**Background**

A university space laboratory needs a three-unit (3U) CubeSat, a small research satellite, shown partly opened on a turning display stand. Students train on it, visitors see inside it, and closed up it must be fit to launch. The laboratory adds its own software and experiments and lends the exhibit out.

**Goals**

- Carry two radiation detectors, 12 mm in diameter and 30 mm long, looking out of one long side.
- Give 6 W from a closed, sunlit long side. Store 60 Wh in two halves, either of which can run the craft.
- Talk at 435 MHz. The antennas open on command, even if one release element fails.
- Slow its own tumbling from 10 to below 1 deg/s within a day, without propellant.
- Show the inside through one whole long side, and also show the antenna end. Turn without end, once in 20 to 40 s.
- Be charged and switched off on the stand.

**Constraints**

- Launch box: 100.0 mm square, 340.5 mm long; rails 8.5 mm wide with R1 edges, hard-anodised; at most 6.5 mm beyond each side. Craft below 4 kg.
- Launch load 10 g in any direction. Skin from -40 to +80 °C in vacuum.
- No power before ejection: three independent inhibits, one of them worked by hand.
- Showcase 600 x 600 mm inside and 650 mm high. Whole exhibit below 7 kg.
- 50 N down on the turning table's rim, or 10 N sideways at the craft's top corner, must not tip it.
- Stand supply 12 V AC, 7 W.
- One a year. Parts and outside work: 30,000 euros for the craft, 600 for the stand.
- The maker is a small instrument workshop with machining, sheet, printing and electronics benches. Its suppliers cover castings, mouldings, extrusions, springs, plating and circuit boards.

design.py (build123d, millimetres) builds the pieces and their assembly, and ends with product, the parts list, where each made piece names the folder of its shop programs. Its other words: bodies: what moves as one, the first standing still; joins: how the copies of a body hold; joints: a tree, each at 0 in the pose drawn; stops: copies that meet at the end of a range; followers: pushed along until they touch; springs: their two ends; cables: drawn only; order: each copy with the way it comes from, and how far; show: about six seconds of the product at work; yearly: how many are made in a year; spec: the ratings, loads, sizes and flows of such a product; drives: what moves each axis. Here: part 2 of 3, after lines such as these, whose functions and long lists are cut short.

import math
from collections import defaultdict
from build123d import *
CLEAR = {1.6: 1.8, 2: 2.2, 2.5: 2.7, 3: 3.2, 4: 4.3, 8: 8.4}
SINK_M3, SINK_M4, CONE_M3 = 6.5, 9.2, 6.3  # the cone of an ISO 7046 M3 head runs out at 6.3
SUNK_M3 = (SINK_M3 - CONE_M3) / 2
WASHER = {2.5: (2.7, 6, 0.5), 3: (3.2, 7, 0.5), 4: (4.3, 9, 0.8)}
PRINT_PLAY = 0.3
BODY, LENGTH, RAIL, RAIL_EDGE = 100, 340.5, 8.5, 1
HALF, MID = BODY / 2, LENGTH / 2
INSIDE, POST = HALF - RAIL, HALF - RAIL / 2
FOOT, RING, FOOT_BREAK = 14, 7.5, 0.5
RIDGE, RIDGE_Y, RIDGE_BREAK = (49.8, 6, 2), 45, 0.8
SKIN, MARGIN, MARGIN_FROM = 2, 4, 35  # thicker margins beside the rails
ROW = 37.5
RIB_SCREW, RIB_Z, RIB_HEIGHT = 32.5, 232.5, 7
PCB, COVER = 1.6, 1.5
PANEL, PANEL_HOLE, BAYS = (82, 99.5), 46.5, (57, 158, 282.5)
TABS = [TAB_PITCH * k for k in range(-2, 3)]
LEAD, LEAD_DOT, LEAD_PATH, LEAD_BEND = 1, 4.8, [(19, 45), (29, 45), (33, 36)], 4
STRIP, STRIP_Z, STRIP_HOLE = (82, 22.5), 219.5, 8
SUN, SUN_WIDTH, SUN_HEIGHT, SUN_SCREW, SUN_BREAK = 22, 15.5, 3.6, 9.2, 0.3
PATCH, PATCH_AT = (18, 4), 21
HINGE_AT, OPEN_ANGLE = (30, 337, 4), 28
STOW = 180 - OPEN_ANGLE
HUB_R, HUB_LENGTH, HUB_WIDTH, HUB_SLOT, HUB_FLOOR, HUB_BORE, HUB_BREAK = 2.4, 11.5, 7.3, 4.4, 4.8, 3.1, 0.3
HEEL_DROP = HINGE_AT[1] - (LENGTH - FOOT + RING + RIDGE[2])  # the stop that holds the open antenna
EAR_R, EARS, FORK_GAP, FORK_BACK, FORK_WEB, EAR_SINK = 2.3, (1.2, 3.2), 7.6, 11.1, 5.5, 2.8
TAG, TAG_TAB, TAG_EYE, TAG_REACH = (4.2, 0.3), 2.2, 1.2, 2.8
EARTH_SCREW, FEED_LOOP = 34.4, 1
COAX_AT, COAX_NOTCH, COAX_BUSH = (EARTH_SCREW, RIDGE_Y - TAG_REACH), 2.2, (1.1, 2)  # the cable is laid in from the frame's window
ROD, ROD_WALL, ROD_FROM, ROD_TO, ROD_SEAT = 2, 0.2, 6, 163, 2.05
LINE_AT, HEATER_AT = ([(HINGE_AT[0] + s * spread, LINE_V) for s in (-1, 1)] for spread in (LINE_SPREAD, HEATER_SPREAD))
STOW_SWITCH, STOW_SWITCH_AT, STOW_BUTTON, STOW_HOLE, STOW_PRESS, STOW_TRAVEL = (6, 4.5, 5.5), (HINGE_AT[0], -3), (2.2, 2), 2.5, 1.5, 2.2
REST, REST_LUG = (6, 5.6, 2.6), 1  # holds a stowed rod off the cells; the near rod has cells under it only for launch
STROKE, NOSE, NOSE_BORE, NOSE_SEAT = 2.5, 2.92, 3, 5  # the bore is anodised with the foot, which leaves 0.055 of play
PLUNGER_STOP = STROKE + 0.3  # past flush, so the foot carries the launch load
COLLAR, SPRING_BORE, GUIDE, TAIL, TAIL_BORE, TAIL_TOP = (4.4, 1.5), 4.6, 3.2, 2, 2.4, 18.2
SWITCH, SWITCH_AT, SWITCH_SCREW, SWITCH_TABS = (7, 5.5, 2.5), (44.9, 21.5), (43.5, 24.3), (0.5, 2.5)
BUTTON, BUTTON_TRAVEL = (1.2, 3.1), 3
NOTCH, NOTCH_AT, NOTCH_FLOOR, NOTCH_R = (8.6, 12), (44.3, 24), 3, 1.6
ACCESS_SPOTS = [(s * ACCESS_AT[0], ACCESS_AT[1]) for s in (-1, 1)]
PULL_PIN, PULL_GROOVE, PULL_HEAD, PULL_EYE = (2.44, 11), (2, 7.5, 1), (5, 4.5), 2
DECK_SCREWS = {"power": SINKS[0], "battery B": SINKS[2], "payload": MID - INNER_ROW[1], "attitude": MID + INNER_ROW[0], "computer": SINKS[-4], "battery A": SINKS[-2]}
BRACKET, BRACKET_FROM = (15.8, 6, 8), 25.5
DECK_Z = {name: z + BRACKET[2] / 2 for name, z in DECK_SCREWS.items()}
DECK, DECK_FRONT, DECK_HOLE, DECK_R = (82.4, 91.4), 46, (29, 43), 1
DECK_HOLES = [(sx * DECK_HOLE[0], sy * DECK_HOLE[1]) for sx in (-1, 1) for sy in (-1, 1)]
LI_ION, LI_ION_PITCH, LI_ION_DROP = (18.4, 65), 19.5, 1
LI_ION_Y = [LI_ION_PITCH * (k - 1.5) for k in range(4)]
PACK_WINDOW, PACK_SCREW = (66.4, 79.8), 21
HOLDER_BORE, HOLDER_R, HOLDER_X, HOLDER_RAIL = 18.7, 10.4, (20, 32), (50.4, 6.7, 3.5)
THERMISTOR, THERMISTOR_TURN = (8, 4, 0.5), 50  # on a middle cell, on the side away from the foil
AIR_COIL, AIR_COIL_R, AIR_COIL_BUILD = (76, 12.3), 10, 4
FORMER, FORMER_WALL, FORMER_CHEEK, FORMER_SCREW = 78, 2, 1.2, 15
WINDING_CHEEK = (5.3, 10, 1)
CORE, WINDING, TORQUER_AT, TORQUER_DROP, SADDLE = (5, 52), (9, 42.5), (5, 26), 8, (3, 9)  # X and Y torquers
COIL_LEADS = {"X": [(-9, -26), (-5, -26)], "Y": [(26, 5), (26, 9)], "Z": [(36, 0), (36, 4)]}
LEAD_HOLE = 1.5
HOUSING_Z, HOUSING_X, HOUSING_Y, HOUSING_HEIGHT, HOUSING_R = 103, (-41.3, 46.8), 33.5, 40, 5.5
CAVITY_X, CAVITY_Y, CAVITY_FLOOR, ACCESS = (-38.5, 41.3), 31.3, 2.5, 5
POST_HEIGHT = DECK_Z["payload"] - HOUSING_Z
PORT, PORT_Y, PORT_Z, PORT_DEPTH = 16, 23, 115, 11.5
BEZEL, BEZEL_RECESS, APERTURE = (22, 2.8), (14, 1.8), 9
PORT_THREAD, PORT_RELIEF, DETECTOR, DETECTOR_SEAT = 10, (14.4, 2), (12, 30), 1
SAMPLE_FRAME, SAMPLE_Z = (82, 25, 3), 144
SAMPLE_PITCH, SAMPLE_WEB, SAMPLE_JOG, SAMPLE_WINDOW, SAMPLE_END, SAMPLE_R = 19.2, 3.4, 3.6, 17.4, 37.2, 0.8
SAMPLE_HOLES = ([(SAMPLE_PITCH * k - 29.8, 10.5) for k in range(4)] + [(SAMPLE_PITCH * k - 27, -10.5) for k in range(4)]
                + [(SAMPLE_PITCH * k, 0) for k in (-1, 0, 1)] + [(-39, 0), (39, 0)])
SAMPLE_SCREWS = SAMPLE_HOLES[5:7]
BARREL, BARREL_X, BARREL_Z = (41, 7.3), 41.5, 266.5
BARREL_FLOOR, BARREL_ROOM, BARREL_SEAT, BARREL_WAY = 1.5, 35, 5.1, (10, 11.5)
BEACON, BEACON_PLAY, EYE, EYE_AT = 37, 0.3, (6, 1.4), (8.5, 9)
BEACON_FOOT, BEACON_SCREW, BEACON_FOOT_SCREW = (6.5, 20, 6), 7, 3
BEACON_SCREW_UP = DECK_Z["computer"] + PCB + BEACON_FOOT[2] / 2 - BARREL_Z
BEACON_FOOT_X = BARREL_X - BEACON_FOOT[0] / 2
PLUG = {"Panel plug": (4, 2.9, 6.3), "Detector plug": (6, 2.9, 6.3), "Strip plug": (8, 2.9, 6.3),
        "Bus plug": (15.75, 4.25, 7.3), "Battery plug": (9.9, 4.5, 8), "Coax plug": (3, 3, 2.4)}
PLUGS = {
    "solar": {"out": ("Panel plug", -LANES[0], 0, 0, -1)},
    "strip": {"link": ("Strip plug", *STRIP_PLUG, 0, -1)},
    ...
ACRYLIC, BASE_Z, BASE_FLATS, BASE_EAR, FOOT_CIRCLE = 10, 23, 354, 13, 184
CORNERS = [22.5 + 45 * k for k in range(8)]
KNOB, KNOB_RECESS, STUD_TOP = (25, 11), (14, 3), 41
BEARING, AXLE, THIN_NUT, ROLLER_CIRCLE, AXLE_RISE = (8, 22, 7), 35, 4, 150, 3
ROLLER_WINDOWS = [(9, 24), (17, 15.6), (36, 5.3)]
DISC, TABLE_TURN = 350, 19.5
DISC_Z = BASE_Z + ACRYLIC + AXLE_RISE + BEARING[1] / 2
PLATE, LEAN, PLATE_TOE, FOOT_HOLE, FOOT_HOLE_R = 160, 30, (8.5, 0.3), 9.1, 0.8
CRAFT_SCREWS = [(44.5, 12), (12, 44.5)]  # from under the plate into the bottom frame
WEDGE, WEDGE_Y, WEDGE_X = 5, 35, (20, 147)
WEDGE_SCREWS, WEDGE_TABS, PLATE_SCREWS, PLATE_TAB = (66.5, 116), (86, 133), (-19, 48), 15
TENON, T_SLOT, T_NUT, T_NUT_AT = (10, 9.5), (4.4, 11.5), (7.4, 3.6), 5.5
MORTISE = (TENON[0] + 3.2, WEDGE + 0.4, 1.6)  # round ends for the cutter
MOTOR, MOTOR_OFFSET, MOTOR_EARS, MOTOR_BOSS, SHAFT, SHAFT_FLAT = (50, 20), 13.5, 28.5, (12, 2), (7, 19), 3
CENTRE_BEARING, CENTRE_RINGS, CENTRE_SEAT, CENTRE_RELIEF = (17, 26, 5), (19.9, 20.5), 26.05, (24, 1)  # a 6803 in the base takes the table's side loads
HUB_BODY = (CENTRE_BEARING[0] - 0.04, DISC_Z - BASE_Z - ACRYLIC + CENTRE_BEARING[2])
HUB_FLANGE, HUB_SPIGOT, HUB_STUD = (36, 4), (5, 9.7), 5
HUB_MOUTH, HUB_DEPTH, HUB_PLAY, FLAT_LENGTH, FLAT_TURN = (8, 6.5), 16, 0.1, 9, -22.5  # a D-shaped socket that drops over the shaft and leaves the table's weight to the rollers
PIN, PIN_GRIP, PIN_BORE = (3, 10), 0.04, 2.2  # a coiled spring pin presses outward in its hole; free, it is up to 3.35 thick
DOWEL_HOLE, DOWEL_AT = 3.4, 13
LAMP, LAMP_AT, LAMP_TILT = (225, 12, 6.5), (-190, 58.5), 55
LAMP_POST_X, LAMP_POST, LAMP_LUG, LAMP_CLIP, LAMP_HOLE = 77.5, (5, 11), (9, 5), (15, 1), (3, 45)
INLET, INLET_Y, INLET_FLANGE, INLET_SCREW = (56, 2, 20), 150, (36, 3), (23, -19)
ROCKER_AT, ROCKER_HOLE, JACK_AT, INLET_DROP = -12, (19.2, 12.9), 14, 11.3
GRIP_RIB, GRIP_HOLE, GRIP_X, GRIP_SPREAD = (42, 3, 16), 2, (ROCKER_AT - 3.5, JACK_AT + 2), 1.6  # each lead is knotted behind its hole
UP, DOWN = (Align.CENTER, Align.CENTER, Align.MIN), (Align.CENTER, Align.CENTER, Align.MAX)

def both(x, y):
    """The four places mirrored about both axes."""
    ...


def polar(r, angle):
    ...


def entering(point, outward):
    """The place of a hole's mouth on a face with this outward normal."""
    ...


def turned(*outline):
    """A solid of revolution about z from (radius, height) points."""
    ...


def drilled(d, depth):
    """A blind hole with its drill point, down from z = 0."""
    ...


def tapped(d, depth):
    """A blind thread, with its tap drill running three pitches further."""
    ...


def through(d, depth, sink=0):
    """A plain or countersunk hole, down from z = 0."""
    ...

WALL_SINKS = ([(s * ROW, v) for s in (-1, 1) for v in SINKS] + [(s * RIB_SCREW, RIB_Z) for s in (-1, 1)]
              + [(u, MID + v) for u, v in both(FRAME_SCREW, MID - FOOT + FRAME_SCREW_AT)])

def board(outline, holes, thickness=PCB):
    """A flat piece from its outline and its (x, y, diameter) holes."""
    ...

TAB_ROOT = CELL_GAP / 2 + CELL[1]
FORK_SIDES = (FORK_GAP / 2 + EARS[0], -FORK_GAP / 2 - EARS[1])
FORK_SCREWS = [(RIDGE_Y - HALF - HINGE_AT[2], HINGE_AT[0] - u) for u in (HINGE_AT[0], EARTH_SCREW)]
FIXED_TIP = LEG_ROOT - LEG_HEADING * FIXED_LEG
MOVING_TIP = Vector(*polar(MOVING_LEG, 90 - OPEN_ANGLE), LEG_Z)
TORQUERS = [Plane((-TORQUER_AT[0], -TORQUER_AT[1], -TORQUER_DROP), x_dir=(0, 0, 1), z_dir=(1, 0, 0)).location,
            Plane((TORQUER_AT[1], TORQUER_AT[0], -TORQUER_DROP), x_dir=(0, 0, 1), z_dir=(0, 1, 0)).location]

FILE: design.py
def make_coil_former():
    """A bobbin with two cheeks for the Z coil; saddles inside it carry the X and Y rods."""
    seat, seat_r = AIR_COIL[0] - 2 * AIR_COIL_BUILD, AIR_COIL_R - AIR_COIL_BUILD
    with BuildPart() as former:
        with BuildSketch():
            RectangleRounded(FORMER, FORMER, AIR_COIL_R + 1)
        extrude(amount=-FORMER_WALL)
        for size, radius, top, height in ((seat, seat_r, FORMER_WALL, AIR_COIL[1]), (AIR_COIL[0], AIR_COIL_R, FORMER_WALL + AIR_COIL[1], FORMER_CHEEK)):
            with BuildSketch(Plane.XY.offset(-top)):
                RectangleRounded(size, size, radius)
                RectangleRounded(seat - 2 * FORMER_WALL, seat - 2 * FORMER_WALL, seat_r - FORMER_WALL, mode=Mode.SUBTRACT)
            extrude(amount=-height)
        with Locations([rod * Pos(0, 0, s * (WINDING[1] + 2 * WINDING_CHEEK[2] + SADDLE[0] + 0.5) / 2) for rod in TORQUERS for s in (-1, 1)]):
            with Locations((TORQUER_DROP, 0)):
                Box(TORQUER_DROP + CORE[0] / 2, SADDLE[1], SADDLE[0], align=(Align.MAX, Align.CENTER, Align.CENTER))
            Cylinder((CORE[0] + PRINT_PLAY) / 2, SADDLE[0], mode=Mode.SUBTRACT)
            Box(CORE[0], CORE[0] + PRINT_PLAY, SADDLE[0], align=(Align.MAX, Align.CENTER, Align.CENTER), mode=Mode.SUBTRACT)
        with Locations(both(FORMER_SCREW, FORMER_SCREW)):
            add(through(CLEAR[2] + 0.2, FORMER_WALL), mode=Mode.SUBTRACT)
        with Locations([at for pair in COIL_LEADS.values() for at in pair]):
            add(through(LEAD_HOLE, FORMER_WALL), mode=Mode.SUBTRACT)
    return former.part


def make_air_coil():
    with BuildPart() as coil:
        with BuildSketch():
            RectangleRounded(AIR_COIL[0], AIR_COIL[0], AIR_COIL_R)
            RectangleRounded(AIR_COIL[0] - 2 * AIR_COIL_BUILD, AIR_COIL[0] - 2 * AIR_COIL_BUILD, AIR_COIL_R - AIR_COIL_BUILD, mode=Mode.SUBTRACT)
        extrude(amount=-AIR_COIL[1])
    return coil.part


def make_torquer_core():
    with BuildPart() as core:
        Cylinder(CORE[0] / 2, CORE[1])
    return core.part


def make_torquer_winding():
    with BuildPart() as winding:
        Cylinder(WINDING[0] / 2, WINDING[1])
        Hole(CORE[0] / 2)
    return winding.part


# ================================================================ payload
HOUSING_WALL_THREAD, HOUSING_DECK_THREAD = 8, 6
HOUSING_PORTS = [(HOUSING_X[1], s * PORT_Y, PORT_Z - HOUSING_Z) for s in (-1, 1)]
HOUSING_FRAME_HOLES = [(u, SAMPLE_Z + v - HOUSING_Z) for u, v in SAMPLE_SCREWS]
HOUSING_WALL_HOLES = [(x, y, POST_HEIGHT - BRACKET[2] / 2) for x, y in both(ROW, HALF - MARGIN)]


def make_detector_housing():
    """The shielding box; its four ribs take the wall screws and carry the payload board."""
    with BuildPart() as housing:
        with BuildSketch() as plan:
            with Locations((HOUSING_X[0], 0)):
                Rectangle(HOUSING_X[1] - HOUSING_X[0], 2 * HOUSING_Y, align=(Align.MIN, Align.CENTER))
            with GridLocations(2 * BRACKET_FROM + BRACKET[0], 0, 2, 1):
                Rectangle(BRACKET[0], 2 * (HALF - MARGIN))
            fillet([v for v in plan.vertices() if abs(abs(v.Y) - HOUSING_Y) < 0.01 and HOUSING_X[0] + 1 < v.X < HOUSING_X[1] - 1], HOUSING_R - 0.3)
        extrude(amount=HOUSING_HEIGHT)
        with Locations(both(BRACKET_FROM + BRACKET[0] / 2, HALF - MARGIN - BRACKET[1])):
            Box(BRACKET[0], 2 * BRACKET[1], POST_HEIGHT, align=UP)
        with BuildSketch(Plane.XY.offset(CAVITY_FLOOR)):
            with Locations((sum(CAVITY_X) / 2, 0)):
                RectangleRounded(CAVITY_X[1] - CAVITY_X[0], 2 * CAVITY_Y, HOUSING_R)
        extrude(amount=POST_HEIGHT, mode=Mode.SUBTRACT)
        with Locations([entering(at, (1, 0, 0)) for at in HOUSING_PORTS]):
            add(through(PORT, PORT_DEPTH), mode=Mode.SUBTRACT)
        for x, outward, d in ((HOUSING_X[1], 1, CLEAR[2]), (HOUSING_X[0], -1, ACCESS)):
            with Locations([entering((x, y, z), (outward, 0, 0)) for y, z in HOUSING_FRAME_HOLES]):
                add(through(d, PORT_DEPTH), mode=Mode.SUBTRACT)
        with Locations([entering(at, (0, at[1], 0)) for at in HOUSING_WALL_HOLES]):
            add(tapped(3, HOUSING_WALL_THREAD), mode=Mode.SUBTRACT)
        with Locations([(x, y, POST_HEIGHT) for x, y in DECK_HOLES]):
            add(tapped(2, HOUSING_DECK_THREAD), mode=Mode.SUBTRACT)
    return housing.part


DETECTOR_BORE, RECESS_FLOOR = DETECTOR[0] + 0.1, BEZEL[1] - BEZEL_RECESS[1]
COLLIMATOR_SHANK = [(PORT / 2 - 0.7, -PORT_THREAD), (PORT / 2, 0.7 - PORT_THREAD)]
COLLIMATOR_RIM = [(BEZEL[0] / 2, BEZEL[1] - 0.5), (BEZEL[0] / 2 - 0.5, BEZEL[1])]
COLLIMATOR_RECESS = [(BEZEL_RECESS[0] / 2, BEZEL[1]), (BEZEL_RECESS[0] / 2, RECESS_FLOOR), (APERTURE / 2, RECESS_FLOOR)]
COLLIMATOR_SEAT = [(DETECTOR_BORE / 2 + 0.3, -PORT_THREAD), (DETECTOR_BORE / 2, 0.3 - PORT_THREAD), (DETECTOR_BORE / 2, -DETECTOR_SEAT), (APERTURE / 2, -DETECTOR_SEAT)]


def make_collimator():
    """Screws into the housing (M16 x 1) and holds a detector behind its aperture."""
    relief = [(PORT / 2, -PORT_RELIEF[1]), (PORT_RELIEF[0] / 2, -PORT_RELIEF[1]), (PORT_RELIEF[0] / 2, 0), (BEZEL[0] / 2, 0)]
    return turned(*COLLIMATOR_SHANK, *relief, *COLLIMATOR_RIM, *COLLIMATOR_RECESS, *COLLIMATOR_SEAT[::-1])


def make_can(d, height):
    with BuildPart() as can:
        Cylinder(d / 2, height, align=UP)
        chamfer(can.edges().group_by(Axis.Z)[-1], 0.4)
    return can.part


def sample_frame_outline():
    """Four windows between stepped webs, each before a dosimeter on the payload board's edge. They are empty on the exhibit; for flight they take the shields under test."""
    with BuildSketch() as frame:
        RectangleRounded(*SAMPLE_FRAME[:2], 1)
        with BuildSketch(mode=Mode.SUBTRACT) as windows:
            Rectangle(2 * SAMPLE_END, SAMPLE_WINDOW)
            top, jog, web = SAMPLE_WINDOW / 2, SAMPLE_JOG / 2, SAMPLE_WEB / 2
            with GridLocations(SAMPLE_PITCH, 0, 3, 1):
                Polygon((-jog - web, top), (-jog - web, jog - 1), (jog - web, -jog - 2), (jog - web, -top),
                        (jog + web, -top), (jog + web, 1 - jog), (web - jog, jog + 2), (web - jog, top), align=None, mode=Mode.SUBTRACT)
            fillet(windows.vertices(), SAMPLE_R)
    return frame.sketch


def make_sample_frame():
    return board(sample_frame_outline(), [(u, v, 2) for u, v in SAMPLE_HOLES], SAMPLE_FRAME[2])


BEACON_SEAT = BEACON + BEACON_PLAY
BARREL_OUTSIDE = [(BARREL[0] / 2 - 0.3, BARREL[1]), (BARREL[0] / 2, BARREL[1] - 0.3), (BARREL[0] / 2, 0)]
BARREL_INSIDE = [(BEACON_SEAT / 2 + 0.3, BARREL[1]), (BEACON_SEAT / 2, BARREL[1] - 0.3), (BEACON_SEAT / 2, BARREL_SEAT), (BARREL_ROOM / 2, BARREL_SEAT), (BARREL_ROOM / 2, BARREL_FLOOR)]


def make_beacon_barrel():
    with BuildPart() as barrel:
        add(turned((0, 0), *BARREL_OUTSIDE[::-1], *BARREL_INSIDE, (0, BARREL_FLOOR)))
        with Locations((0, BARREL_WAY[1], BARREL_FLOOR)):
            add(through(BARREL_WAY[0], BARREL_FLOOR), mode=Mode.SUBTRACT)
        with Locations([(s * BEACON_SCREW, BEACON_SCREW_UP, BARREL_FLOOR) for s in (-1, 1)]):
            add(through(CLEAR[2], BARREL_FLOOR), mode=Mode.SUBTRACT)
    return barrel.part


def make_beacon_foot():
    with BuildPart() as foot:
        Box(*BEACON_FOOT, align=UP)
        with Locations([(0, s * BEACON_FOOT_SCREW, BEACON_FOOT[2]) for s in (-1, 1)]):
            add(through(2, BEACON_FOOT[2]), mode=Mode.SUBTRACT)
        with Locations([entering((BEACON_FOOT[0] / 2, s * BEACON_SCREW, BEACON_FOOT[2] / 2), (1, 0, 0)) for s in (-1, 1)]):
            add(through(2, BEACON_FOOT[0]), mode=Mode.SUBTRACT)
    return foot.part


# ================================================================ stand
MOTOR_SCREWS = [(s * MOTOR_EARS, MOTOR_OFFSET) for s in (-1, 1)]
INLET_SCREWS = [(s * INLET_SCREW[0], INLET_Y + INLET_SCREW[1]) for s in (-1, 1)]


def base_blank():
    with BuildSketch() as plan:
        RegularPolygon(BASE_FLATS / 2, 8, major_radius=False, rotation=CORNERS[0])
        with PolarLocations(FOOT_CIRCLE, 8, CORNERS[0]):
            Circle(BASE_EAR)
        with PolarLocations(ROLLER_CIRCLE, 8, CORNERS[0]):
            for size in ROLLER_WINDOWS:
                Rectangle(*size, mode=Mode.SUBTRACT)
    return board(plan.sketch, [(*polar(FOOT_CIRCLE, a), CLEAR[8]) for a in CORNERS] + [(0, 0, MOTOR_BOSS[0] + 0.4)], ACRYLIC)


def make_base_plate():
    with BuildPart() as base:
        add(base_blank())
        for d, spots in ((4, MOTOR_SCREWS), (3, INLET_SCREWS)):
            with Locations([(x, y, ACRYLIC) for x, y in spots]):
                add(through(CLEAR[d], ACRYLIC), mode=Mode.SUBTRACT)
        with Locations((0, 0, ACRYLIC)):
            add(through(CENTRE_SEAT, CENTRE_BEARING[2], CENTRE_SEAT + 1), mode=Mode.SUBTRACT)
            add(through(CENTRE_RELIEF[0], CENTRE_BEARING[2] + CENTRE_RELIEF[1]), mode=Mode.SUBTRACT)
    return base.part


DISC_SCREWS = [(x, s * WEDGE_Y) for x in WEDGE_SCREWS for s in (-1, 1)]
DOWELS = [polar(DOWEL_AT, FLAT_TURN + a) for a in (90, 270)]
DOWEL_DEPTH = PIN[1] - HUB_FLANGE[1] + 0.5
DISC_MORTISES = [(x, s * WEDGE_Y) for x in WEDGE_TABS for s in (-1, 1)]


def disc_outline():
    with BuildSketch() as plan:
        Circle(DISC / 2)
    return plan.sketch


def mortises(spots):
    with BuildSketch() as slots:
        with Locations(spots):
            RectangleRounded(*MORTISE)
    return slots.sketch


def make_table():
    with BuildPart() as table:
        add(board(disc_outline(), [(x, y, CLEAR[4]) for x, y in DISC_SCREWS] + [(0, 0, HUB_SPIGOT[0] + 0.1)], ACRYLIC))
        extrude(mortises(DISC_MORTISES), amount=ACRYLIC, mode=Mode.SUBTRACT)
        with Locations([entering((x, y, 0), (0, 0, -1)) for x, y in DOWELS]):
            add(drilled(DOWEL_HOLE, DOWEL_DEPTH), mode=Mode.SUBTRACT)
    return table.part


SLOPE = Pos(*PLATE_TOE) * Rot(0, 0, LEAN) * Pos(PLATE / 2, 0)


def make_wedge():
    """Stands on y = 0 and carries the plate on its slope; nuts sit in its T-slots."""
    height = [PLATE_TOE[1] + (x - PLATE_TOE[0]) * math.tan(math.radians(LEAN)) for x in WEDGE_X]
    with BuildPart() as wedge:
        with BuildSketch():
            Polygon((WEDGE_X[0], 0), (WEDGE_X[1], 0), (WEDGE_X[1], height[1]), (WEDGE_X[0], height[0]), align=None)
            with Locations([Pos(x, 0) * Rot(0, 0, 180) for x in WEDGE_TABS] + [SLOPE * Pos(PLATE_TAB, 0)]):
                Rectangle(*TENON, align=(Align.CENTER, Align.MIN))
            with Locations([Pos(x, 0) for x in WEDGE_SCREWS] + [SLOPE * Pos(u, 0) * Rot(0, 0, 180) for u in PLATE_SCREWS]):
                Rectangle(*T_SLOT, align=(Align.CENTER, Align.MIN), mode=Mode.SUBTRACT)
                with Locations((0, T_NUT_AT)):
                    Rectangle(*T_NUT, align=(Align.CENTER, Align.MIN), mode=Mode.SUBTRACT)
        extrude(amount=WEDGE)
    return wedge.part


PLATE_SINKS = [(u, s * WEDGE_Y) for u in PLATE_SCREWS for s in (-1, 1)]
PLATE_HOLES = [tuple(Vector(x, y).rotate(Axis.Z, -45))[:2] for x, y in CRAFT_SCREWS]


def plate_outline():
    with BuildSketch() as plan:
        Rectangle(PLATE, PLATE)
        with PolarLocations(POST * math.sqrt(2), 4):
            RectangleRounded(FOOT_HOLE, FOOT_HOLE, FOOT_HOLE_R, rotation=45, mode=Mode.SUBTRACT)
    return plan.sketch


def make_tilt_plate():
    with BuildPart() as plate:
        add(board(plate_outline(), [(x, y, CLEAR[3]) for x, y in PLATE_HOLES], ACRYLIC))
        extrude(mortises([(PLATE_TAB, WEDGE_Y), (PLATE_TAB, -WEDGE_Y)]), amount=ACRYLIC, mode=Mode.SUBTRACT)
        with Locations([(x, y, ACRYLIC) for x, y in PLATE_SINKS]):
            add(through(CLEAR[4], ACRYLIC, SINK_M4), mode=Mode.SUBTRACT)
    return plate.part


HUB_PILOT, STUD_ROOT, STUD_TIP = 2 * SHAFT_FLAT, HUB_SPIGOT[1] - 1.5, HUB_SPIGOT[1] + HUB_STUD
HUB_INSIDE = [(r, depth - HUB_BODY[1]) for r, depth in ((HUB_MOUTH[0] / 2 + 1, 0), (HUB_MOUTH[0] / 2, 1), (HUB_MOUTH[0] / 2, HUB_MOUTH[1]), (HUB_PILOT / 2, HUB_MOUTH[1] + 1))]
HUB_BELOW = [(HUB_BODY[0] / 2 - 0.6, -HUB_BODY[1]), (HUB_BODY[0] / 2, 1 - HUB_BODY[1]), (HUB_BODY[0] / 2, -HUB_FLANGE[1]), (HUB_FLANGE[0] / 2, -HUB_FLANGE[1])]
HUB_ABOVE = [(1.5, STUD_TIP), (2, STUD_TIP - 0.5), (2, STUD_ROOT), (HUB_SPIGOT[0] / 2 - 0.3, STUD_ROOT), (HUB_SPIGOT[0] / 2, STUD_ROOT - 0.3), (HUB_SPIGOT[0] / 2, 0), (HUB_FLANGE[0] / 2, 0)]


def hub_socket():
    with BuildSketch() as socket:
        Circle(SHAFT[0] / 2 + HUB_PLAY)
        with Locations((SHAFT_FLAT + HUB_PLAY, 0)):
            Rectangle(SHAFT[0], 2 * SHAFT[0], align=(Align.MIN, Align.CENTER), mode=Mode.SUBTRACT)
        fillet(socket.vertices().group_by(Axis.X)[-1], 1.6)
    return socket.sketch


def make_table_hub():
    """The flange's face is z = 0; an M4 stud stands on the spigot. It slides into the centre bearing, and the table is turned until it drops over the shaft's flat."""
    with BuildPart() as hub:
        add(turned((0, HUB_INSIDE[-1][1]), *HUB_INSIDE[::-1], *HUB_BELOW, *HUB_ABOVE[::-1], (0, STUD_TIP)))
        with BuildSketch(Plane.XY.offset(-HUB_BODY[1])):
            add(hub_socket())
        extrude(amount=HUB_DEPTH, mode=Mode.SUBTRACT)
        with Locations((0, DOWEL_AT), (0, -DOWEL_AT)):
            add(through(PIN[0], HUB_FLANGE[1]), mode=Mode.SUBTRACT)
    return hub.part


FOOT_X, FOOT_Y = polar(FOOT_CIRCLE, -CORNERS[1])
LAMP_PLACE = Pos(0, *LAMP_AT) * Rot(-LAMP_TILT, 0, 0)


def make_lamp_bracket_right():
    """Clamped under a front foot's nut; its origin is on that foot, at the base's underside."""
    post_x, lamp_y, lamp_z = LAMP_POST_X - FOOT_X, LAMP_AT[0] - FOOT_Y, LAMP_AT[1] - BASE_Z
    front, clip = lamp_y - LAMP_POST[1] / 2, Pos(post_x, lamp_y, lamp_z) * Rot(-LAMP_TILT, 0, 0)
    with BuildPart() as bracket:
        with Locations((-LAMP_LUG[0], front)):
            Box(LAMP_LUG[0] + post_x + LAMP_POST[0] / 2, LAMP_LUG[0] - front, LAMP_LUG[1], align=(Align.MIN, Align.MIN, Align.MAX))
        with Locations((post_x, lamp_y)):
            Box(*LAMP_POST, lamp_z, align=UP)
        with Locations(clip):
            Box(LAMP_CLIP[0], LAMP[1] + 2 * LAMP_CLIP[1], LAMP[2] + 2 * LAMP_CLIP[1])
            Box(LAMP_CLIP[0], LAMP[1] + PRINT_PLAY, LAMP[2] + PRINT_PLAY, mode=Mode.SUBTRACT)
        add(through(CLEAR[8], LAMP_LUG[1]), mode=Mode.SUBTRACT)
        with Locations(entering((post_x, front, LAMP_HOLE[1] - BASE_Z), (0, -1, 0))):
            add(through(LAMP_HOLE[0], LAMP_POST[1]), mode=Mode.SUBTRACT)
    return bracket.part


def make_lamp_bracket_left():
    with BuildPart() as bracket:
        add(mirror(make_lamp_bracket_right(), Plane.YZ, mode=Mode.PRIVATE))
    return bracket.part


def make_inlet_bracket():
    with BuildPart() as bracket:
        Box(*INLET, align=(Align.CENTER, Align.MIN, Align.MAX))
        with Locations((0, INLET[1])):
            Box(INLET[0], *INLET_FLANGE, align=(Align.CENTER, Align.MAX, Align.MAX))
        rear = INLET[1] - INLET_FLANGE[0]
        with Locations((0, rear)):
            Box(*GRIP_RIB, align=(Align.CENTER, Align.MIN, Align.MAX))
        with Locations([entering((x, rear, s * GRIP_SPREAD - INLET_DROP), (0, -1, 0)) for x in GRIP_X for s in (-1, 1)]):
            add(through(GRIP_HOLE, GRIP_RIB[1]), mode=Mode.SUBTRACT)
        with BuildSketch(Plane.XZ):
            with Locations((ROCKER_AT, -INLET_DROP)):
                Rectangle(*ROCKER_HOLE)
            with Locations((JACK_AT, -INLET_DROP)):
                Circle(CLEAR[8] / 2)
        extrude(amount=-INLET[1], mode=Mode.SUBTRACT)
        with Locations([(x, y - INLET_Y) for x, y in INLET_SCREWS]):
            add(through(CLEAR[3] + 0.2, INLET_FLANGE[1]), mode=Mode.SUBTRACT)
    return bracket.part


def make_lamp():
    with BuildPart() as lamp:
        Box(*LAMP)
        fillet(lamp.edges().filter_by(Axis.X), 0.8)
    return lamp.part


def make_foot():
    """A lobed knob with an M8 stud."""
    with BuildPart() as foot:
        with BuildSketch() as lobes:
            Circle(KNOB[0] / 2)
            with PolarLocations(KNOB[0] / 2 + 6.5, 6):
                Circle(8, mode=Mode.SUBTRACT)
            fillet(lobes.vertices(), 1.5)
        extrude(amount=KNOB[1])
        with Locations((0, 0, KNOB[1])):
            add(through(*KNOB_RECESS), mode=Mode.SUBTRACT)
        Cylinder(4, STUD_TOP, align=UP)
    return foot.part


def make_motor_case():
    with BuildPart() as case:
        with Locations((0, MOTOR_OFFSET)):
            Cylinder(MOTOR[0] / 2, MOTOR[1], align=DOWN)
        with BuildSketch():
            with Locations((0, MOTOR_OFFSET)):
                SlotCenterToCenter(2 * MOTOR_EARS, 10)
            with Locations(MOTOR_SCREWS):
                Circle(CLEAR[4] / 2, mode=Mode.SUBTRACT)
        extrude(amount=-1)
        Cylinder(MOTOR_BOSS[0] / 2, MOTOR_BOSS[1], align=UP)
        with Locations((0, 0, MOTOR_BOSS[1])):
            add(through(SHAFT[0] + 0.05, MOTOR_BOSS[1] + 8), mode=Mode.SUBTRACT)
    return case.part


def make_motor_shaft():
    with BuildPart() as shaft:
        with Locations((0, 0, -8)):
            Cylinder(SHAFT[0] / 2, SHAFT[1] + 8, align=UP)
        with Locations((SHAFT_FLAT, 0, SHAFT[1])):
            Box(SHAFT[0], SHAFT[0], FLAT_LENGTH, align=(Align.MIN, Align.CENTER, Align.MAX), mode=Mode.SUBTRACT)
    return shaft.part


# ================================================================ standard parts
CAP_HEAD = {1.6: (3, 1.5), 2: (3.8, 1.5), 2.5: (4.5, 2), 3: (5.5, 2.5), 4: (7, 3)}
NUT_FLATS = {2: 4, 3: 5.5, 4: 7, 8: 13}


def shank(d, length):
    return [(0, -length), (0.38 * d, -length), (d / 2, 0.12 * d - length)]


def socket(flats, top, depth):
    with BuildPart() as key:
        with BuildSketch(Plane.XY.offset(top)):
            RegularPolygon(flats / 2, 6, major_radius=False)
        extrude(amount=-depth)
    return key.part


def make_cap_screw(d, length):
    head, key = CAP_HEAD[d]
    with BuildPart() as screw:
        add(turned(*shank(d, length), (d / 2, 0), (head / 2, 0), (head / 2, 0.9 * d), (head / 2 - 0.08 * d, d), (0, d)))
        add(socket(key, d, 0.55 * d), mode=Mode.SUBTRACT)
    return screw.part


def make_countersunk_screw(d, length, head, key=0, rim=0):
    """With a hexagon socket if a key is given, else with a cross recess; rim is the height of the head's round edge."""
    with BuildPart() as screw:
        add(turned(*shank(d, length), (d / 2, (d - head) / 2 - rim), *[(head / 2, -rim)] * bool(rim), (head / 2, 0), (0, 0)))
        if key:
            add(socket(key, 0, 0.45 * d), mode=Mode.SUBTRACT)
        else:
            with BuildSketch():
                Rectangle(d, 0.7)
                Rectangle(0.7, d)
            extrude(amount=-1, mode=Mode.SUBTRACT)
    return screw.part


def make_nut(d, height, dome=0):
    flats = NUT_FLATS[d]
    with BuildPart() as nut:
        add(socket(flats, height, height))
        add(turned((0, 0), (flats / 2 - 0.1, 0), (0.58 * flats, 0.06 * flats), (0.58 * flats, height - 0.06 * flats), (flats / 2 - 0.1, height), (0, height)), mode=Mode.INTERSECT)
        if dome:
            Cylinder(0.47 * flats, dome, align=UP)
            fillet(nut.edges().group_by(Axis.Z)[-1], 0.45 * flats)
        Cylinder(d / 2, 1.2 * d if dome else height, align=UP, mode=Mode.SUBTRACT)
    return nut.part


def make_ring(bore, outside, height):
    return turned((bore / 2, 0), (outside / 2, 0), (outside / 2, height), (bore / 2, height))


def make_spring_pin():
    r, length, bore = (PIN[0] + PIN_GRIP) / 2, PIN[1], PIN_BORE / 2
    return turned((bore, 0), (r - 0.1, 0), (r, 0.3), (r, length - 0.3), (r - 0.1, length), (bore, length))

def make_threaded_rod(d, length):
    return turned((0, -length), (d / 2 - 0.6, -length), (d / 2, 0.6 - length), (d / 2, 0), (0, 0))


def make_li_ion_cell():
    r, length = LI_ION[0] / 2, LI_ION[1]
    return turned((0, 0), (r - 0.4, 0), (r, 0.5), (r, length - 1.7), (r - 0.4, length - 1.2), (3.3, length - 1.2), (3.3, length), (0, length))


def make_jack():
    return turned((0, -13), (3.25, -13), (3.25, -8), (4, -8), (4, 0), (5, 0), (5, 2), (2.8, 2), (2.8, -7), (1, -7), (1, 1), (0, 1))


def make_rocker_switch():
    with BuildPart() as switch:
        Box(21, 15, 2, align=UP)
        Box(19, 12.7, 11, align=DOWN)
        with GridLocations(7, 0, 2, 1):
            Box(0.8, 4.8, 17.1, align=DOWN)
        with BuildSketch(Plane.XZ):
            Polygon((-8.3, 2), (8.3, 2), (8.3, 5.1), (-8.3, 3), align=None)
        extrude(amount=5, both=True)
    return switch.part


# ================================================================ where everything goes, and in which order
TABLE = Pos(0, 0, DISC_Z + ACRYLIC) * Rot(0, 0, TABLE_TURN)
TILT = TABLE * Pos(PLATE_TOE[0], 0, PLATE_TOE[1]) * Rot(0, -LEAN, 0) * Pos(PLATE / 2, 0, 0)
CRAFT = TILT * Pos(0, 0, ACRYLIC - (FOOT - RING)) * Rot(0, 0, -45)
FRONT, RIGHT, BACK, LEFT = range(4)  # the braced, the clear, the far and the navigation side
FACE = [CRAFT * Rot(0, 0, 90 * k) * Pos(0, -HALF, 0) * Rot(90, 0, 0) for k in range(4)]  # x across, y along, z outward
OVER = Rot(180, 0, 0)

places, bodies, joins, joints, stops, followers, springs, cables, order = defaultdict(list), {"stand": []}, [], [], [], [], [], [], []


def point(frame, *at):
    return [round(v, 4) for v in (frame * Pos(*at)).position]


def heading(frame, *along):
    return [round(v, 6) for v in ((frame * Pos(*along)).position - frame.position).normalized()]


def copy(piece, place, body="table"):
    places[piece].append(place)
    name = f"{piece}-{len(places[piece])}"
    bodies.setdefault(body, []).append(name)
    return name


def fit(steps, piece, *spots, way=(0, 0, 1), travel=15, body="table", to=None, by=None, **how):
    """Copies of a piece that go in together along their own axis way; to and by name what they are joined to, and how."""
    names = [copy(piece, spot, body) for spot in spots]
    steps.append({"put": names, **(how or ({"from": heading(spots[0], *way), "travel": travel} if steps else {}))})
    joins.extend([name, to, by] for name in names if to)
    return names if len(names) > 1 else names[0]


def bring(steps, name, group, frame, way, travel):
    """A group that was built aside."""
    steps.append({"group": name, "steps": group})
    first = not any("put" in step for step in steps)
    steps.append({"put": ["@" + name], **({} if first else {"from": heading(frame, *way), "travel": travel})})


def on_washers(steps, piece, d, *spots, **how):
    """Screws or nuts that bear on acrylic."""
    fit(steps, f"Washer M{d}", *spots, **how)
    fit(steps, piece, *[spot * Pos(0, 0, WASHER[d][2]) for spot in spots], **how)


def populated(piece, frame, plugs):
    """The first steps of a board's group: the board and its plugs."""
    steps = []
    name = fit(steps, piece, frame)
    for kind, x, y, turn, side in PLUGS[plugs].values():
        fit(steps, kind, frame * Pos(x, y, PCB * (side > 0)) * Rot(0, 0, turn) * (Rot() if side > 0 else OVER), to=name, by="solder")
    return steps, name


def mouth(deck, plug, plugs=None):
    """Where a cable leaves a deck's plug, in the craft's frame."""
    kind, x, y, _, side = PLUGS[plugs or deck][plug]
    return x, y, DECK_Z[deck] + (PCB + PLUG[kind][2] if side > 0 else -PLUG[kind][2])


def cable(d, finish, frame, corners, body="table"):
    """A cable along these corners, each rounded to a little over three diameters."""
    corners = [Vector(c) for c in corners]
    ways = [(b - a).normalized() for a, b in zip(corners, corners[1:])]
    stations = [(corners[0], ways[0])]
    for corner, before, after in zip(corners[1:], ways, ways[1:]):
        setback = 3.08 * d * math.tan(math.radians(before.get_angle(after)) / 2)
        stations += [(corner - before * setback, before), (corner + after * setback, after)]
    stations.append((corners[-1], ways[-1]))
    kept = [s for s, following in zip(stations, stations[1:]) if (s[0] - following[0]).length > 0.8 or s is stations[0]] + stations[-1:]
    cables.append({"d": d, "finish": finish, "through": [[body, point(frame, *at), heading(frame, *way)] for at, way in kept]})


def build_deck(name, piece, plugs):
    """A deck on its four brackets."""
    frame = CRAFT * Pos(0, 0, DECK_Z[name])
    steps, deck = populated(piece, frame, plugs)
    if name.startswith("battery"):
        build_pack(steps, name, frame, deck)
    if name == "attitude":
        build_coils(steps, frame)
    if name == "computer":
        build_beacon(steps, frame)
    for x, y in DECK_HOLES:
        fit(steps, "Board bracket", frame * Pos(math.copysign(BRACKET_FROM, x), y, -BRACKET[2] / 2) * Rot(0, 0, 180 * (x < 0)), way=(0, 0, -1))
        fit(steps, "Screw M2x6", frame * Pos(x, y, PCB))
    return steps


THERMISTOR_PLACE = Pos(0, LI_ION_Y[2], -LI_ION_DROP) * Rot(THERMISTOR_TURN, 0, 0)


def build_pack(steps, name, frame, deck):
    """Two parallel pairs of cells, in series."""
    pack = []
    holder = fit(pack, "Cell holder", frame)
    cells = [fit(pack, "Li-ion cell", frame * Pos(0, y, -LI_ION_DROP) * Rot(0, math.copysign(90, y), 0) * Pos(0, 0, -LI_ION[1] / 2), travel=70, to=holder, by="glue") for y in LI_ION_Y]
    foil = fit(pack, "Pack heater", frame, way=(0, 0, -1))
    joins.extend([foil, cell, "glue"] for cell in cells)
    fit(pack, "Thermistor", frame * THERMISTOR_PLACE, to=cells[2], by="glue")
    bring(steps, name + " cells", pack, frame, (0, 0, -1), 25)
    fit(steps, "Screw M2x8", *[frame * Pos(x, y, -HOLDER_RAIL[2]) * OVER for x, y in both(PACK_SCREW, DECK_HOLE[1])])
    fit(steps, "Nut M2", *[frame * Pos(x, y, PCB) for x, y in both(PACK_SCREW, DECK_HOLE[1])])
    for x, y in both(LI_ION[1] / 2, LI_ION_PITCH):
        strap = fit(steps, "Cell strap", frame * Pos(x, y) * Rot(0, 0, 180 * (x < 0)), to=deck, by="solder")
        joins.extend([strap, cell, "weld"] for cell in (cells[2:] if y > 0 else cells[:2]))


def build_coils(steps, frame):
    """Each winding lies between two cheeks and is soaked in varnish."""
    coils = []
    former = fit(coils, "Coil former", frame)
    fit(coils, "Air coil", frame * Pos(0, 0, -FORMER_WALL), to=former, by="linked", in_place="wound")
    for axis, rod in zip("XY", TORQUERS):
        torquer = []
        core = fit(torquer, "Torquer core", frame * rod, to=former, by="glue")
        for end in (Rot(), OVER):
            fit(torquer, "Winding cheek", frame * rod * end * Pos(0, 0, WINDING[1] / 2), to=core, by="glue")
        fit(torquer, "Torquer winding", frame * rod, to=core, by="linked", in_place="wound")
        bring(coils, axis + " torquer", torquer, frame, (0, 0, -1), 20)
    bring(steps, "coils", coils, frame, (0, 0, -1), 10)
    fit(steps, "Screw M2x6", *[frame * Pos(x, y, PCB) for x, y in both(FORMER_SCREW, FORMER_SCREW)])
    fit(steps, "Nut M2", *[frame * Pos(x, y, -FORMER_WALL) * OVER for x, y in both(FORMER_SCREW, FORMER_SCREW)], travel=20)


def build_beacon(steps, frame):
    front = FACE[RIGHT] * Pos(0, BARREL_Z, BARREL_X - HALF)
    fit(steps, "Beacon foot", frame * Pos(BEACON_FOOT_X, 0, PCB))
    fit(steps, "Screw M2x6", *[frame * Pos(BEACON_FOOT_X, s * BEACON_FOOT_SCREW) * OVER for s in (-1, 1)])
    barrel = fit(steps, "Beacon barrel", front)
    fit(steps, "Screw M2x6", *[front * Pos(s * BEACON_SCREW, BEACON_SCREW_UP, BARREL_FLOOR) for s in (-1, 1)])
    face, beacon = populated("Beacon board", front * Pos(0, 0, BARREL_SEAT), "beacon")
    fit(face, "Photodiode", front * Pos(*EYE_AT, BARREL_SEAT + PCB), to=beacon, by="solder")
    bring(steps, "beacon", face, front, (0, 0, 1), 15)
    joins.append([beacon, barrel, "glue"])


def build_payload():
    steps, front = [], FACE[RIGHT] * Pos(0, 0, HOUSING_X[1] - HALF)
    fit(steps, "Detector housing", CRAFT * Pos(0, 0, HOUSING_Z))
    fit(steps, "Sample frame", front * Pos(0, SAMPLE_Z))
    fit(steps, "Screw M2x8", *[front * Pos(u, SAMPLE_Z + v, CAVITY_X[1] - HOUSING_X[1]) * OVER for u, v in SAMPLE_SCREWS])
    for side, u in zip("AB", (-PORT_Y, PORT_Y)):
        probe = []
        collimator = fit(probe, "Collimator", front * Pos(u, PORT_Z))
        fit(probe, "Detector", front * Pos(u, PORT_Z, -DETECTOR_SEAT) * OVER, to=collimator, by="glue")
        bring(steps, "detector " + side, probe, front, (0, 0, 1), 35)
    frame = CRAFT * Pos(0, 0, DECK_Z["payload"])
    bring(steps, "payload board", populated("Payload board", frame, "payload")[0], frame, (0, 0, 1), 15)
    fit(steps, "Screw M2x6", *[frame * Pos(x, y, PCB) for x, y in DECK_HOLES])
    return steps


def build_wall(k, side):
    """A wall with its separation switch; the far one also carries the two sockets."""
    steps, face = [], FACE[k]
    fit(steps, "Side wall", face)
    parts = [copy("Switch case", face * Pos(*SWITCH_AT, -RAIL / 2)), copy("Switch button", face * Pos(POST, SWITCH_AT[1], -RAIL / 2) * Rot(-90, 0, 0), "button " + side)]
    steps.append({"put": parts, "from": heading(face, 0, 0, -1), "travel": 15})
    fit(steps, "Screw M1.6x5", face * Pos(*SWITCH_SCREW, -NOTCH_FLOOR - SWITCH[2]) * OVER)
    joints.append({"name": "switch " + side, "type": "slide", "on": "table", "moves": "button " + side, "at": point(face, POST, SWITCH_AT[1], -RAIL / 2),
                   "axis": heading(face, 0, 1, 0), "range": [0, BUTTON_TRAVEL]})
    if k == BACK:
        for piece, spot in zip(("Pin socket", "Service socket"), ACCESS_SPOTS):
            fit(steps, piece, face * Pos(*spot), way=(0, 0, -1))
    return steps


def wall_screws(steps, k, spots):
    fit(steps, "Wall screw", *[FACE[k] * Pos(u, v, -SUNK_M3) for u, v in spots])


def build_foot_end():
    """The bottom frame with its two sprung plungers."""
    steps = []
    frame = fit(steps, "Bottom frame", CRAFT * Pos(0, 0, FOOT) * OVER)
    for side, s, wall, button in (("A", 1, "Side wall-2", "Switch button-2"), ("B", -1, "Side wall-1", "Switch button-1")):
        post, body = CRAFT * Pos(s * POST, -s * POST), "plunger " + side
        plunger = fit(steps, "Plunger", post, travel=20, body=body)
        spring = fit(steps, "Plunger spring", post * Pos(0, 0, NOSE_SEAT + COLLAR[1]))
        joints.append({"name": body, "type": "slide", "on": "table", "moves": body, "at": point(post, 0, 0, 0), "axis": heading(post, 0, 0, 1), "range": [0, PLUNGER_STOP]})
        stops.extend([{"joint": body, "at": 0, "between": [plunger, frame]}, {"joint": body, "at": PLUNGER_STOP, "between": [plunger, wall]}])
        springs.append({"copy": spring, "from": [body, point(post, 0, 0, NOSE_SEAT + COLLAR[1])], "to": ["table", point(post, 0, 0, FOOT)]})
        followers.append({"joint": "switch " + side, "between": [button, plunger], "toward": -1})
    return steps


def build_antenna(k, side):
    """Drawn open. For launch it is folded down and tied to its strip by a polyethylene line, which either heater melts."""
    steps, whip, feed, body = [], [], [], "antenna " + side
    hinge = FACE[k] * Pos(*HINGE_AT) * Rot(0, -90, 0)
    arm = hinge * Rot(0, 0, 90 - OPEN_ANGLE)
    along = arm * Rot(0, 90, 0)
    fork = fit(steps, "Antenna fork", hinge)
    hub = fit(whip, "Antenna hub", arm, body=body)
    rod = fit(feed, "Antenna rod", along * Pos(0, 0, ROD_FROM), body=body, to=hub, by="glue")
    fit(feed, "Solder tag", along * Pos(0, 0, HUB_LENGTH), way=(0, 0, -1), body=body, to=rod, by="solder")
    bring(whip, "rod " + side, feed, along, (0, 0, 1), 15)
    fit(whip, "Antenna sleeve", along * Pos(0, 0, HUB_LENGTH + TAG[1]), travel=ROD_TO, body=body, to=rod, by="glue")
    spring = fit(whip, "Hinge spring", hinge, way=polar(-1, 90 - OPEN_ANGLE))
    fit(whip, "Hinge bush", hinge * Pos(0, 0, -FORK_GAP / 2), way=(0, 0, -1))
    bring(steps, "whip " + side, whip, hinge, (1, 0.5, 0), 15)
    fit(steps, "Screw M2x12", hinge * Pos(0, 0, FORK_SIDES[0]))
    joints.append({"name": body, "type": "hinge", "on": "table", "moves": body, "at": point(hinge, 0, 0, 0), "axis": heading(hinge, 0, 0, -1), "range": [0, STOW]})
    stops.extend({"joint": body, "at": angle, "between": [hub, fork]} for angle in (0, STOW))
    springs.append({"copy": spring, "from": ["table", point(hinge, *FIXED_TIP)], "to": [body, point(hinge, *MOVING_TIP)]})
    # The coax is soldered to both tags on the bench, and comes off with the antenna by its plug at the radio.
    # Its stranded core crosses the hinge on the axis, so it keeps its length.
    (x, z), outside = FORK_SCREWS[1], FORK_SIDES[1] - FEED_LOOP
    cables.append({"d": 0.4, "finish": "white plastic", "through": [["table", point(hinge, x - TAG_REACH, TAG[1] - HEEL_DROP, z), heading(hinge, 0, 1, 0)],
                                                                   ["table", point(hinge, x - TAG_REACH, 1.2, z - 2), heading(hinge, 0, 0, -1)],
                                                                   *[["table", point(hinge, at, up, outside), heading(hinge, 1, 0, 0)] for at, up in ((x, 1.2), (0, 0))],
                                                                   [body, point(arm, HUB_LENGTH + TAG[1] / 2, 0, -TAG_REACH - TAG_TAB), heading(arm, 0, 0, 1)],
                                                                   [body, point(arm, HUB_LENGTH + TAG[1] / 2, 0, -TAG_REACH - TAG_TAB / 2), heading(arm, 0, 0, 1)]]})
    return steps


def build_solar(frame, piece="Solar board"):
    """Each cell lies on polyimide tape, and silver epoxy joins its rear face to a land of the board."""
    steps, name = populated(piece, frame, "solar")
    top, cut = frame * Pos(0, 0, PCB), piece == "Cutaway board"
    lower = top * Rot(0, 0, 180)
    cells = [("Cut upper cell", top), ("Cut lower cell", top)] if cut else [("Solar cell", top), ("Solar cell", lower)]
    for (kind, place), tabs, at in zip(cells, (TABS[:1] if cut else TABS, TABS), (top, lower)):
        cell = fit(steps, kind, place, to=name, by="glue")
        fit(steps, "Single tab", *[at * Pos(x, TAB_ROOT) for x in tabs], to=name, by="solder")
        joins.extend([tab, cell, "solder"] for tab in steps[-1]["put"])
    if piece == "Solar board":
        fit(steps, "Panel lead", top * Pos(0, 0, LEAD / 2), to=name, by="solder")
    fit(steps, "Short bus strip" if cut else "Bus strip", top, to=name, by="solder")
    fit(steps, "Panel lead", top * Pos(0, 0, LEAD / 2) * OVER, way=(0, 0, -1), to=name, by="solder")
    if cut:
        fit(steps, "Cutaway cover", frame, to=name, by="glue")
    return steps


def build_stow_switch(steps, seat, strip, side):
    joint, body = "stow switch " + side, "stow button " + side
    case, button = copy("Stow switch case", seat), copy("Stow switch button", seat, body)
    steps.append({"put": [case, button], "from": heading(seat, 0, 0, -1), "travel": 15})
    joins.append([case, strip, "solder"])
    joints.append({"name": joint, "type": "slide", "on": "table", "moves": body, "at": point(seat, 0, 0, 0), "axis": heading(seat, 0, 0, -1), "range": [0, STOW_TRAVEL]})
    rod, = (name for name in bodies["antenna " + side] if name.startswith("Antenna rod"))
    followers.append({"joint": joint, "between": [button, rod], "toward": -1})


def build_skin(steps, k):
    """One side's strip, solar boards and covers."""
    face, label, thick = FACE[k], ("front", "right", "back", "left")[k], COVER if k == RIGHT else PCB
    at = face * Pos(0, STRIP_Z)
    if k == RIGHT:
        name = fit(steps, "Clear strip", at)
    else:
        strip, name = populated("Navigation strip" if k == LEFT else "Release strip", at, "strip")
        fit(strip, "Quadrant diode", at * Pos(0, 0, PCB), to=name, by="solder")
        fit(strip, "Sun sensor housing", at * Pos(0, 0, PCB))
        fit(strip, "Screw M1.6x4", *[at * Pos(0, s * SUN_SCREW) * OVER for s in (-1, 1)])
        if k in (FRONT, BACK):
            fit(strip, "Release heater", *[at * Pos(u, v) * OVER for u, v in HEATER_AT], to=name, by="solder")
            build_stow_switch(strip, at * Pos(*STOW_SWITCH_AT), name, "A" if k == FRONT else "B")
        if k == LEFT:
            fit(strip, "Patch antenna", at * Pos(PATCH_AT, 0, PCB), to=name, by="solder")
        bring(steps, label + " strip", strip, face, (0, 0, 1), 15)
    fit(steps, "Screw M2x5", *[at * Pos(s * ROW, STRIP_HOLE, thick) for s in (-1, 1)])
    for s in (-1, 1):
        seat, rest = at * Pos(s * ROW, -STRIP_HOLE, thick), k in (FRONT, BACK) and s == 1
        if rest:
            fit(steps, "Rod rest", seat, to=name, by="glue")
        fit(steps, "Fibre washer" if (k, s) == (RIGHT, 1) else "Washer M2.5", seat * Pos(0, 0, REST_LUG * rest))
        fit(steps, "Screw M2.5x8" if rest else "Screw M2.5x6", seat * Pos(0, 0, REST_LUG * rest + WASHER[2.5][2]))
    for bay, v in enumerate(BAYS):
        at, clear, cut = face * Pos(0, v), k == RIGHT or (k, bay) == (FRONT, 2), (k, bay) == (FRONT, 1)
        if clear:
            fit(steps, "Clear cover", at)
        else:
            piece = "Cutaway board" if cut else "Port board" if (k, bay) == (BACK, 0) else "Solar board"
            bring(steps, f"{label} panel {bay + 1}", build_solar(at * Rot(0, 0, 180 * (k in (BACK, LEFT))), piece), face, (0, 0, 1), 15)
        for x, y in both(ROW, PANEL_HOLE):
            into_frame = k in (FRONT, BACK) and abs(v + y - MID) > MID - FOOT
            fit(steps, "Screw M2x8" if into_frame else "Screw M2x5", at * Pos(x, y, COVER if clear or cut and min(x, y) > 0 else PCB))


def build_craft():
    """Every screw and nut of the craft is set with thread lock, which is kept off the acrylic."""
    steps = []
    bring(steps, "back wall", build_wall(BACK, "B"), CRAFT, (0, 1, 0), 20)
    decks = {"power": build_deck("power", "Power board", "power"), "battery B": build_deck("battery B", "Battery board", "battery"), "payload": build_payload(),
             "attitude": build_deck("attitude", "Attitude board", "attitude"), "computer": build_deck("computer", "Computer board", "computer"),
             "battery A": build_deck("battery A", "Battery board", "battery")}
    for name, deck in decks.items():
        bring(steps, name + " deck", deck, CRAFT, (0, -1, 0), 30)
        wall_screws(steps, BACK, [(s * ROW, DECK_SCREWS[name]) for s in (-1, 1)])
    fit(steps, "Rib", CRAFT * Pos(0, 0, RIB_Z), way=(0, -1, 0), travel=30)
    wall_screws(steps, BACK, [(s * RIB_SCREW, RIB_Z) for s in (-1, 1)])
    bring(steps, "front wall", build_wall(FRONT, "A"), CRAFT, (0, -1, 0), 30)
    wall_screws(steps, FRONT, [(s * ROW, v) for v in DECK_SCREWS.values() for s in (-1, 1)] + [(s * RIB_SCREW, RIB_Z) for s in (-1, 1)])
    bring(steps, "foot end", build_foot_end(), CRAFT, (0, 0, -1), 20)
    fit(steps, "Top frame", CRAFT * Pos(0, 0, LENGTH - FOOT))
    for k in (FRONT, BACK):
        wall_screws(steps, k, WALL_SINKS[-4:])
    top = CRAFT * Pos(0, 0, LENGTH - FOOT + RING)
    for k, side, s in ((FRONT, "A", 1), (BACK, "B", -1)):
        bring(steps, "antenna " + side, build_antenna(k, side), CRAFT, (0, 0, 1), 15)
        fit(steps, "Screw M2x6", top * Pos(s * HINGE_AT[0], -s * RIDGE_Y, RIDGE[2]))
        earth = top * Pos(s * EARTH_SCREW, -s * RIDGE_Y, RIDGE[2]) * Rot(0, 0, s * 90)
        fit(steps, "Cable bush", top * Pos(s * COAX_AT[0], -s * COAX_AT[1], -RING), way=(0, s, 0), travel=6, to="Top frame-1", by="glue")
        fit(steps, "Solder tag", earth)
        fit(steps, "Screw M2x6", earth * Pos(0, 0, TAG[1]))
        fit(steps, "Screw M2x5", top * Pos(-s * HINGE_AT[0], -s * RIDGE_Y))
    bring(steps, "end panel", build_solar(top * Rot(0, 0, -90)), CRAFT, (0, 0, 1), 15)
    fit(steps, "Screw M2x5", *[top * Pos(x, y, PCB) for x, y in both(PANEL_HOLE, ROW)])
    for k in range(4):
        build_skin(steps, k)
    port = FACE[BACK] * Pos(*ACCESS_SPOTS[0], PCB)
    fit(steps, "Pull pin", port, body="pull pin")
    joints.append({"name": "pull pin", "type": "slide", "on": "table", "moves": "pull pin", "at": point(port, 0, 0, 0), "axis": heading(port, 0, 0, 1), "range": [0, 2 * PULL_PIN[1]], "loose": True})
    return steps


def build_table():
    """The table with its hub, the wedges, the plate and the craft."""
    steps, cradle, hub_steps = [], [], []
    under = TABLE * Pos(0, 0, -ACRYLIC)
    fit(steps, "Table", under)
    hub = fit(hub_steps, "Table hub", under * Rot(0, 0, FLAT_TURN))
    fit(hub_steps, "Spring pin", *[under * Pos(x, y, -HUB_FLANGE[1]) for x, y in DOWELS], to=hub, by="press")
    bring(steps, "hub", hub_steps, TABLE, (0, 0, -1), 20)
    on_washers(steps, "Cap nut M4", 4, TABLE)
    fit(cradle, "Tilt plate", TILT)
    for y in (-WEDGE_Y, WEDGE_Y):
        wedge = []
        fit(wedge, "Wedge", TABLE * Pos(0, y + WEDGE / 2) * Rot(90, 0, 0))
        for seat in [TABLE * Pos(x, y) for x in WEDGE_SCREWS] + [TILT * Pos(u, y) * OVER for u in PLATE_SCREWS]:
            fit(wedge, "Nut M4", seat * Pos(0, 0, T_NUT_AT) * Rot(0, 0, 90), way=(1, 0, 0))
        bring(cradle, "near wedge" if y < 0 else "far wedge", wedge, TILT, (0, 0, -1), 15)
        # These cones bear on acrylic, so they are only nipped up, to 0.1 N m.
        fit(cradle, "Plate screw", *[TILT * Pos(u, y, ACRYLIC - 0.12) for u in PLATE_SCREWS], travel=25)
    bring(cradle, "craft", build_craft(), TILT, (0, 0, 1), 15)
    on_washers(cradle, "Screw M3x16", 3, *[TILT * Pos(x, y) * OVER for x, y in PLATE_HOLES], travel=20)
    bring(steps, "cradle", cradle, TABLE, (0, 0, 1), 15)
    on_washers(steps, "Screw M4x20", 4, *[under * Pos(x, y) * OVER for x, y in DISC_SCREWS], travel=25)
    return steps


def build_stand():
    under, top, fixed = Pos(0, 0, BASE_Z), Pos(0, 0, BASE_Z + ACRYLIC), {"body": "stand"}
    base = fit(order, "Base plate", under, **fixed)
    motor = [copy("Motor case", under, "stand"), copy("Motor shaft", under * Rot(0, 0, TABLE_TURN + FLAT_TURN))]
    order.append({"put": motor, "from": [0, 0, -1], "travel": 25})
    fit(order, "Screw M4x16", *[under * Pos(x, y, -1) * OVER for x, y in MOTOR_SCREWS], travel=25, **fixed)
    on_washers(order, "Nut M4", 4, *[top * Pos(x, y) for x, y in MOTOR_SCREWS], **fixed)
    seat = top * Pos(0, 0, -CENTRE_BEARING[2])
    centre = [copy("Centre outer ring", seat, "stand"), copy("Centre inner ring", seat)]
    order.append({"put": centre, "from": [0, 0, 1], "travel": 20})
    joins.append([centre[0], base, "glue"])
    inlet, panel = [], under * Pos(0, INLET_Y + INLET[1], -INLET_DROP) * Rot(-90, 0, 0)
    bracket = fit(inlet, "Inlet bracket", under * Pos(0, INLET_Y), **fixed)
    fit(inlet, "Rocker switch", panel * Pos(ROCKER_AT, 0), travel=20, to=bracket, by="snap", **fixed)
    fit(inlet, "Power socket", panel * Pos(JACK_AT, 0), **fixed)
    fit(inlet, "Socket nut", panel * Pos(JACK_AT, 0, -INLET[1]) * OVER, **fixed)
    bring(order, "inlet", inlet, under, (0, 0, -1), 10)
    fit(order, "Screw M3x16", *[under * Pos(x, y, -INLET_FLANGE[1]) * OVER for x, y in INLET_SCREWS], travel=20, **fixed)
    on_washers(order, "Nut M3", 3, *[top * Pos(x, y) for x, y in INLET_SCREWS], **fixed)
    for k, angle in enumerate(CORNERS):
        corner, foot, lug = Pos(*polar(FOOT_CIRCLE, angle)), [], {5: "Lamp bracket left", 6: "Lamp bracket right"}.get(k)
        fit(foot, "Foot", corner, **fixed)
        fit(foot, "Nut M8", corner * under * Pos(0, 0, -LAMP_LUG[1] * bool(lug)) * OVER, way=(0, 0, -1), travel=35, **fixed)
        if lug:
            fit(order, lug, corner * under, way=(0, -1, 0), travel=30, **fixed)
        bring(order, f"foot {k + 1}", foot, under, (0, 0, -1), 25)
        fit(order, "Cap nut M8", corner * top, **fixed)
    lamp = fit(order, "Lamp", LAMP_PLACE, way=(1, 0, 0), travel=LAMP[0], **fixed)
    joins.extend([lamp, f"Lamp bracket {hand}-1", "glue"] for hand in ("left", "right"))
    for k, angle in enumerate(CORNERS):
        roller, name, axis = [], f"roller {k + 1}", top * Rot(0, 0, angle) * Pos(ROLLER_CIRCLE, 0, AXLE_RISE) * Rot(0, 90, 0)
        fit(roller, "Axle", axis * Pos(0, 0, AXLE / 2), to=base, by="rests", **fixed)
        fit(roller, "Thin nut M8", axis * Pos(0, 0, -BEARING[2] / 2) * OVER, travel=20, **fixed)
        rings = [copy("Bearing inner ring", axis * Pos(0, 0, -BEARING[2] / 2), "stand"), copy("Bearing outer ring", axis * Pos(0, 0, -BEARING[2] / 2), name)]
        roller.append({"put": rings, "from": heading(axis, 0, 0, 1), "travel": 25})
        fit(roller, "Thin nut M8", axis * Pos(0, 0, BEARING[2] / 2), travel=20, **fixed)
        bring(order, name, roller, top, (0, 0, 1), 15)
        joints.append({"name": name, "type": "hinge", "on": "stand", "moves": name, "at": point(axis, 0, 0, 0), "axis": heading(axis, 0, 0, 1)})
    joints.insert(0, {"name": "turntable", "type": "hinge", "on": "stand", "moves": "table", "at": [0, 0, DISC_Z], "axis": [0, 0, 1], "lifts_off": True})
    bring(order, "table", build_table(), TABLE, (0, 0, 1), 20)
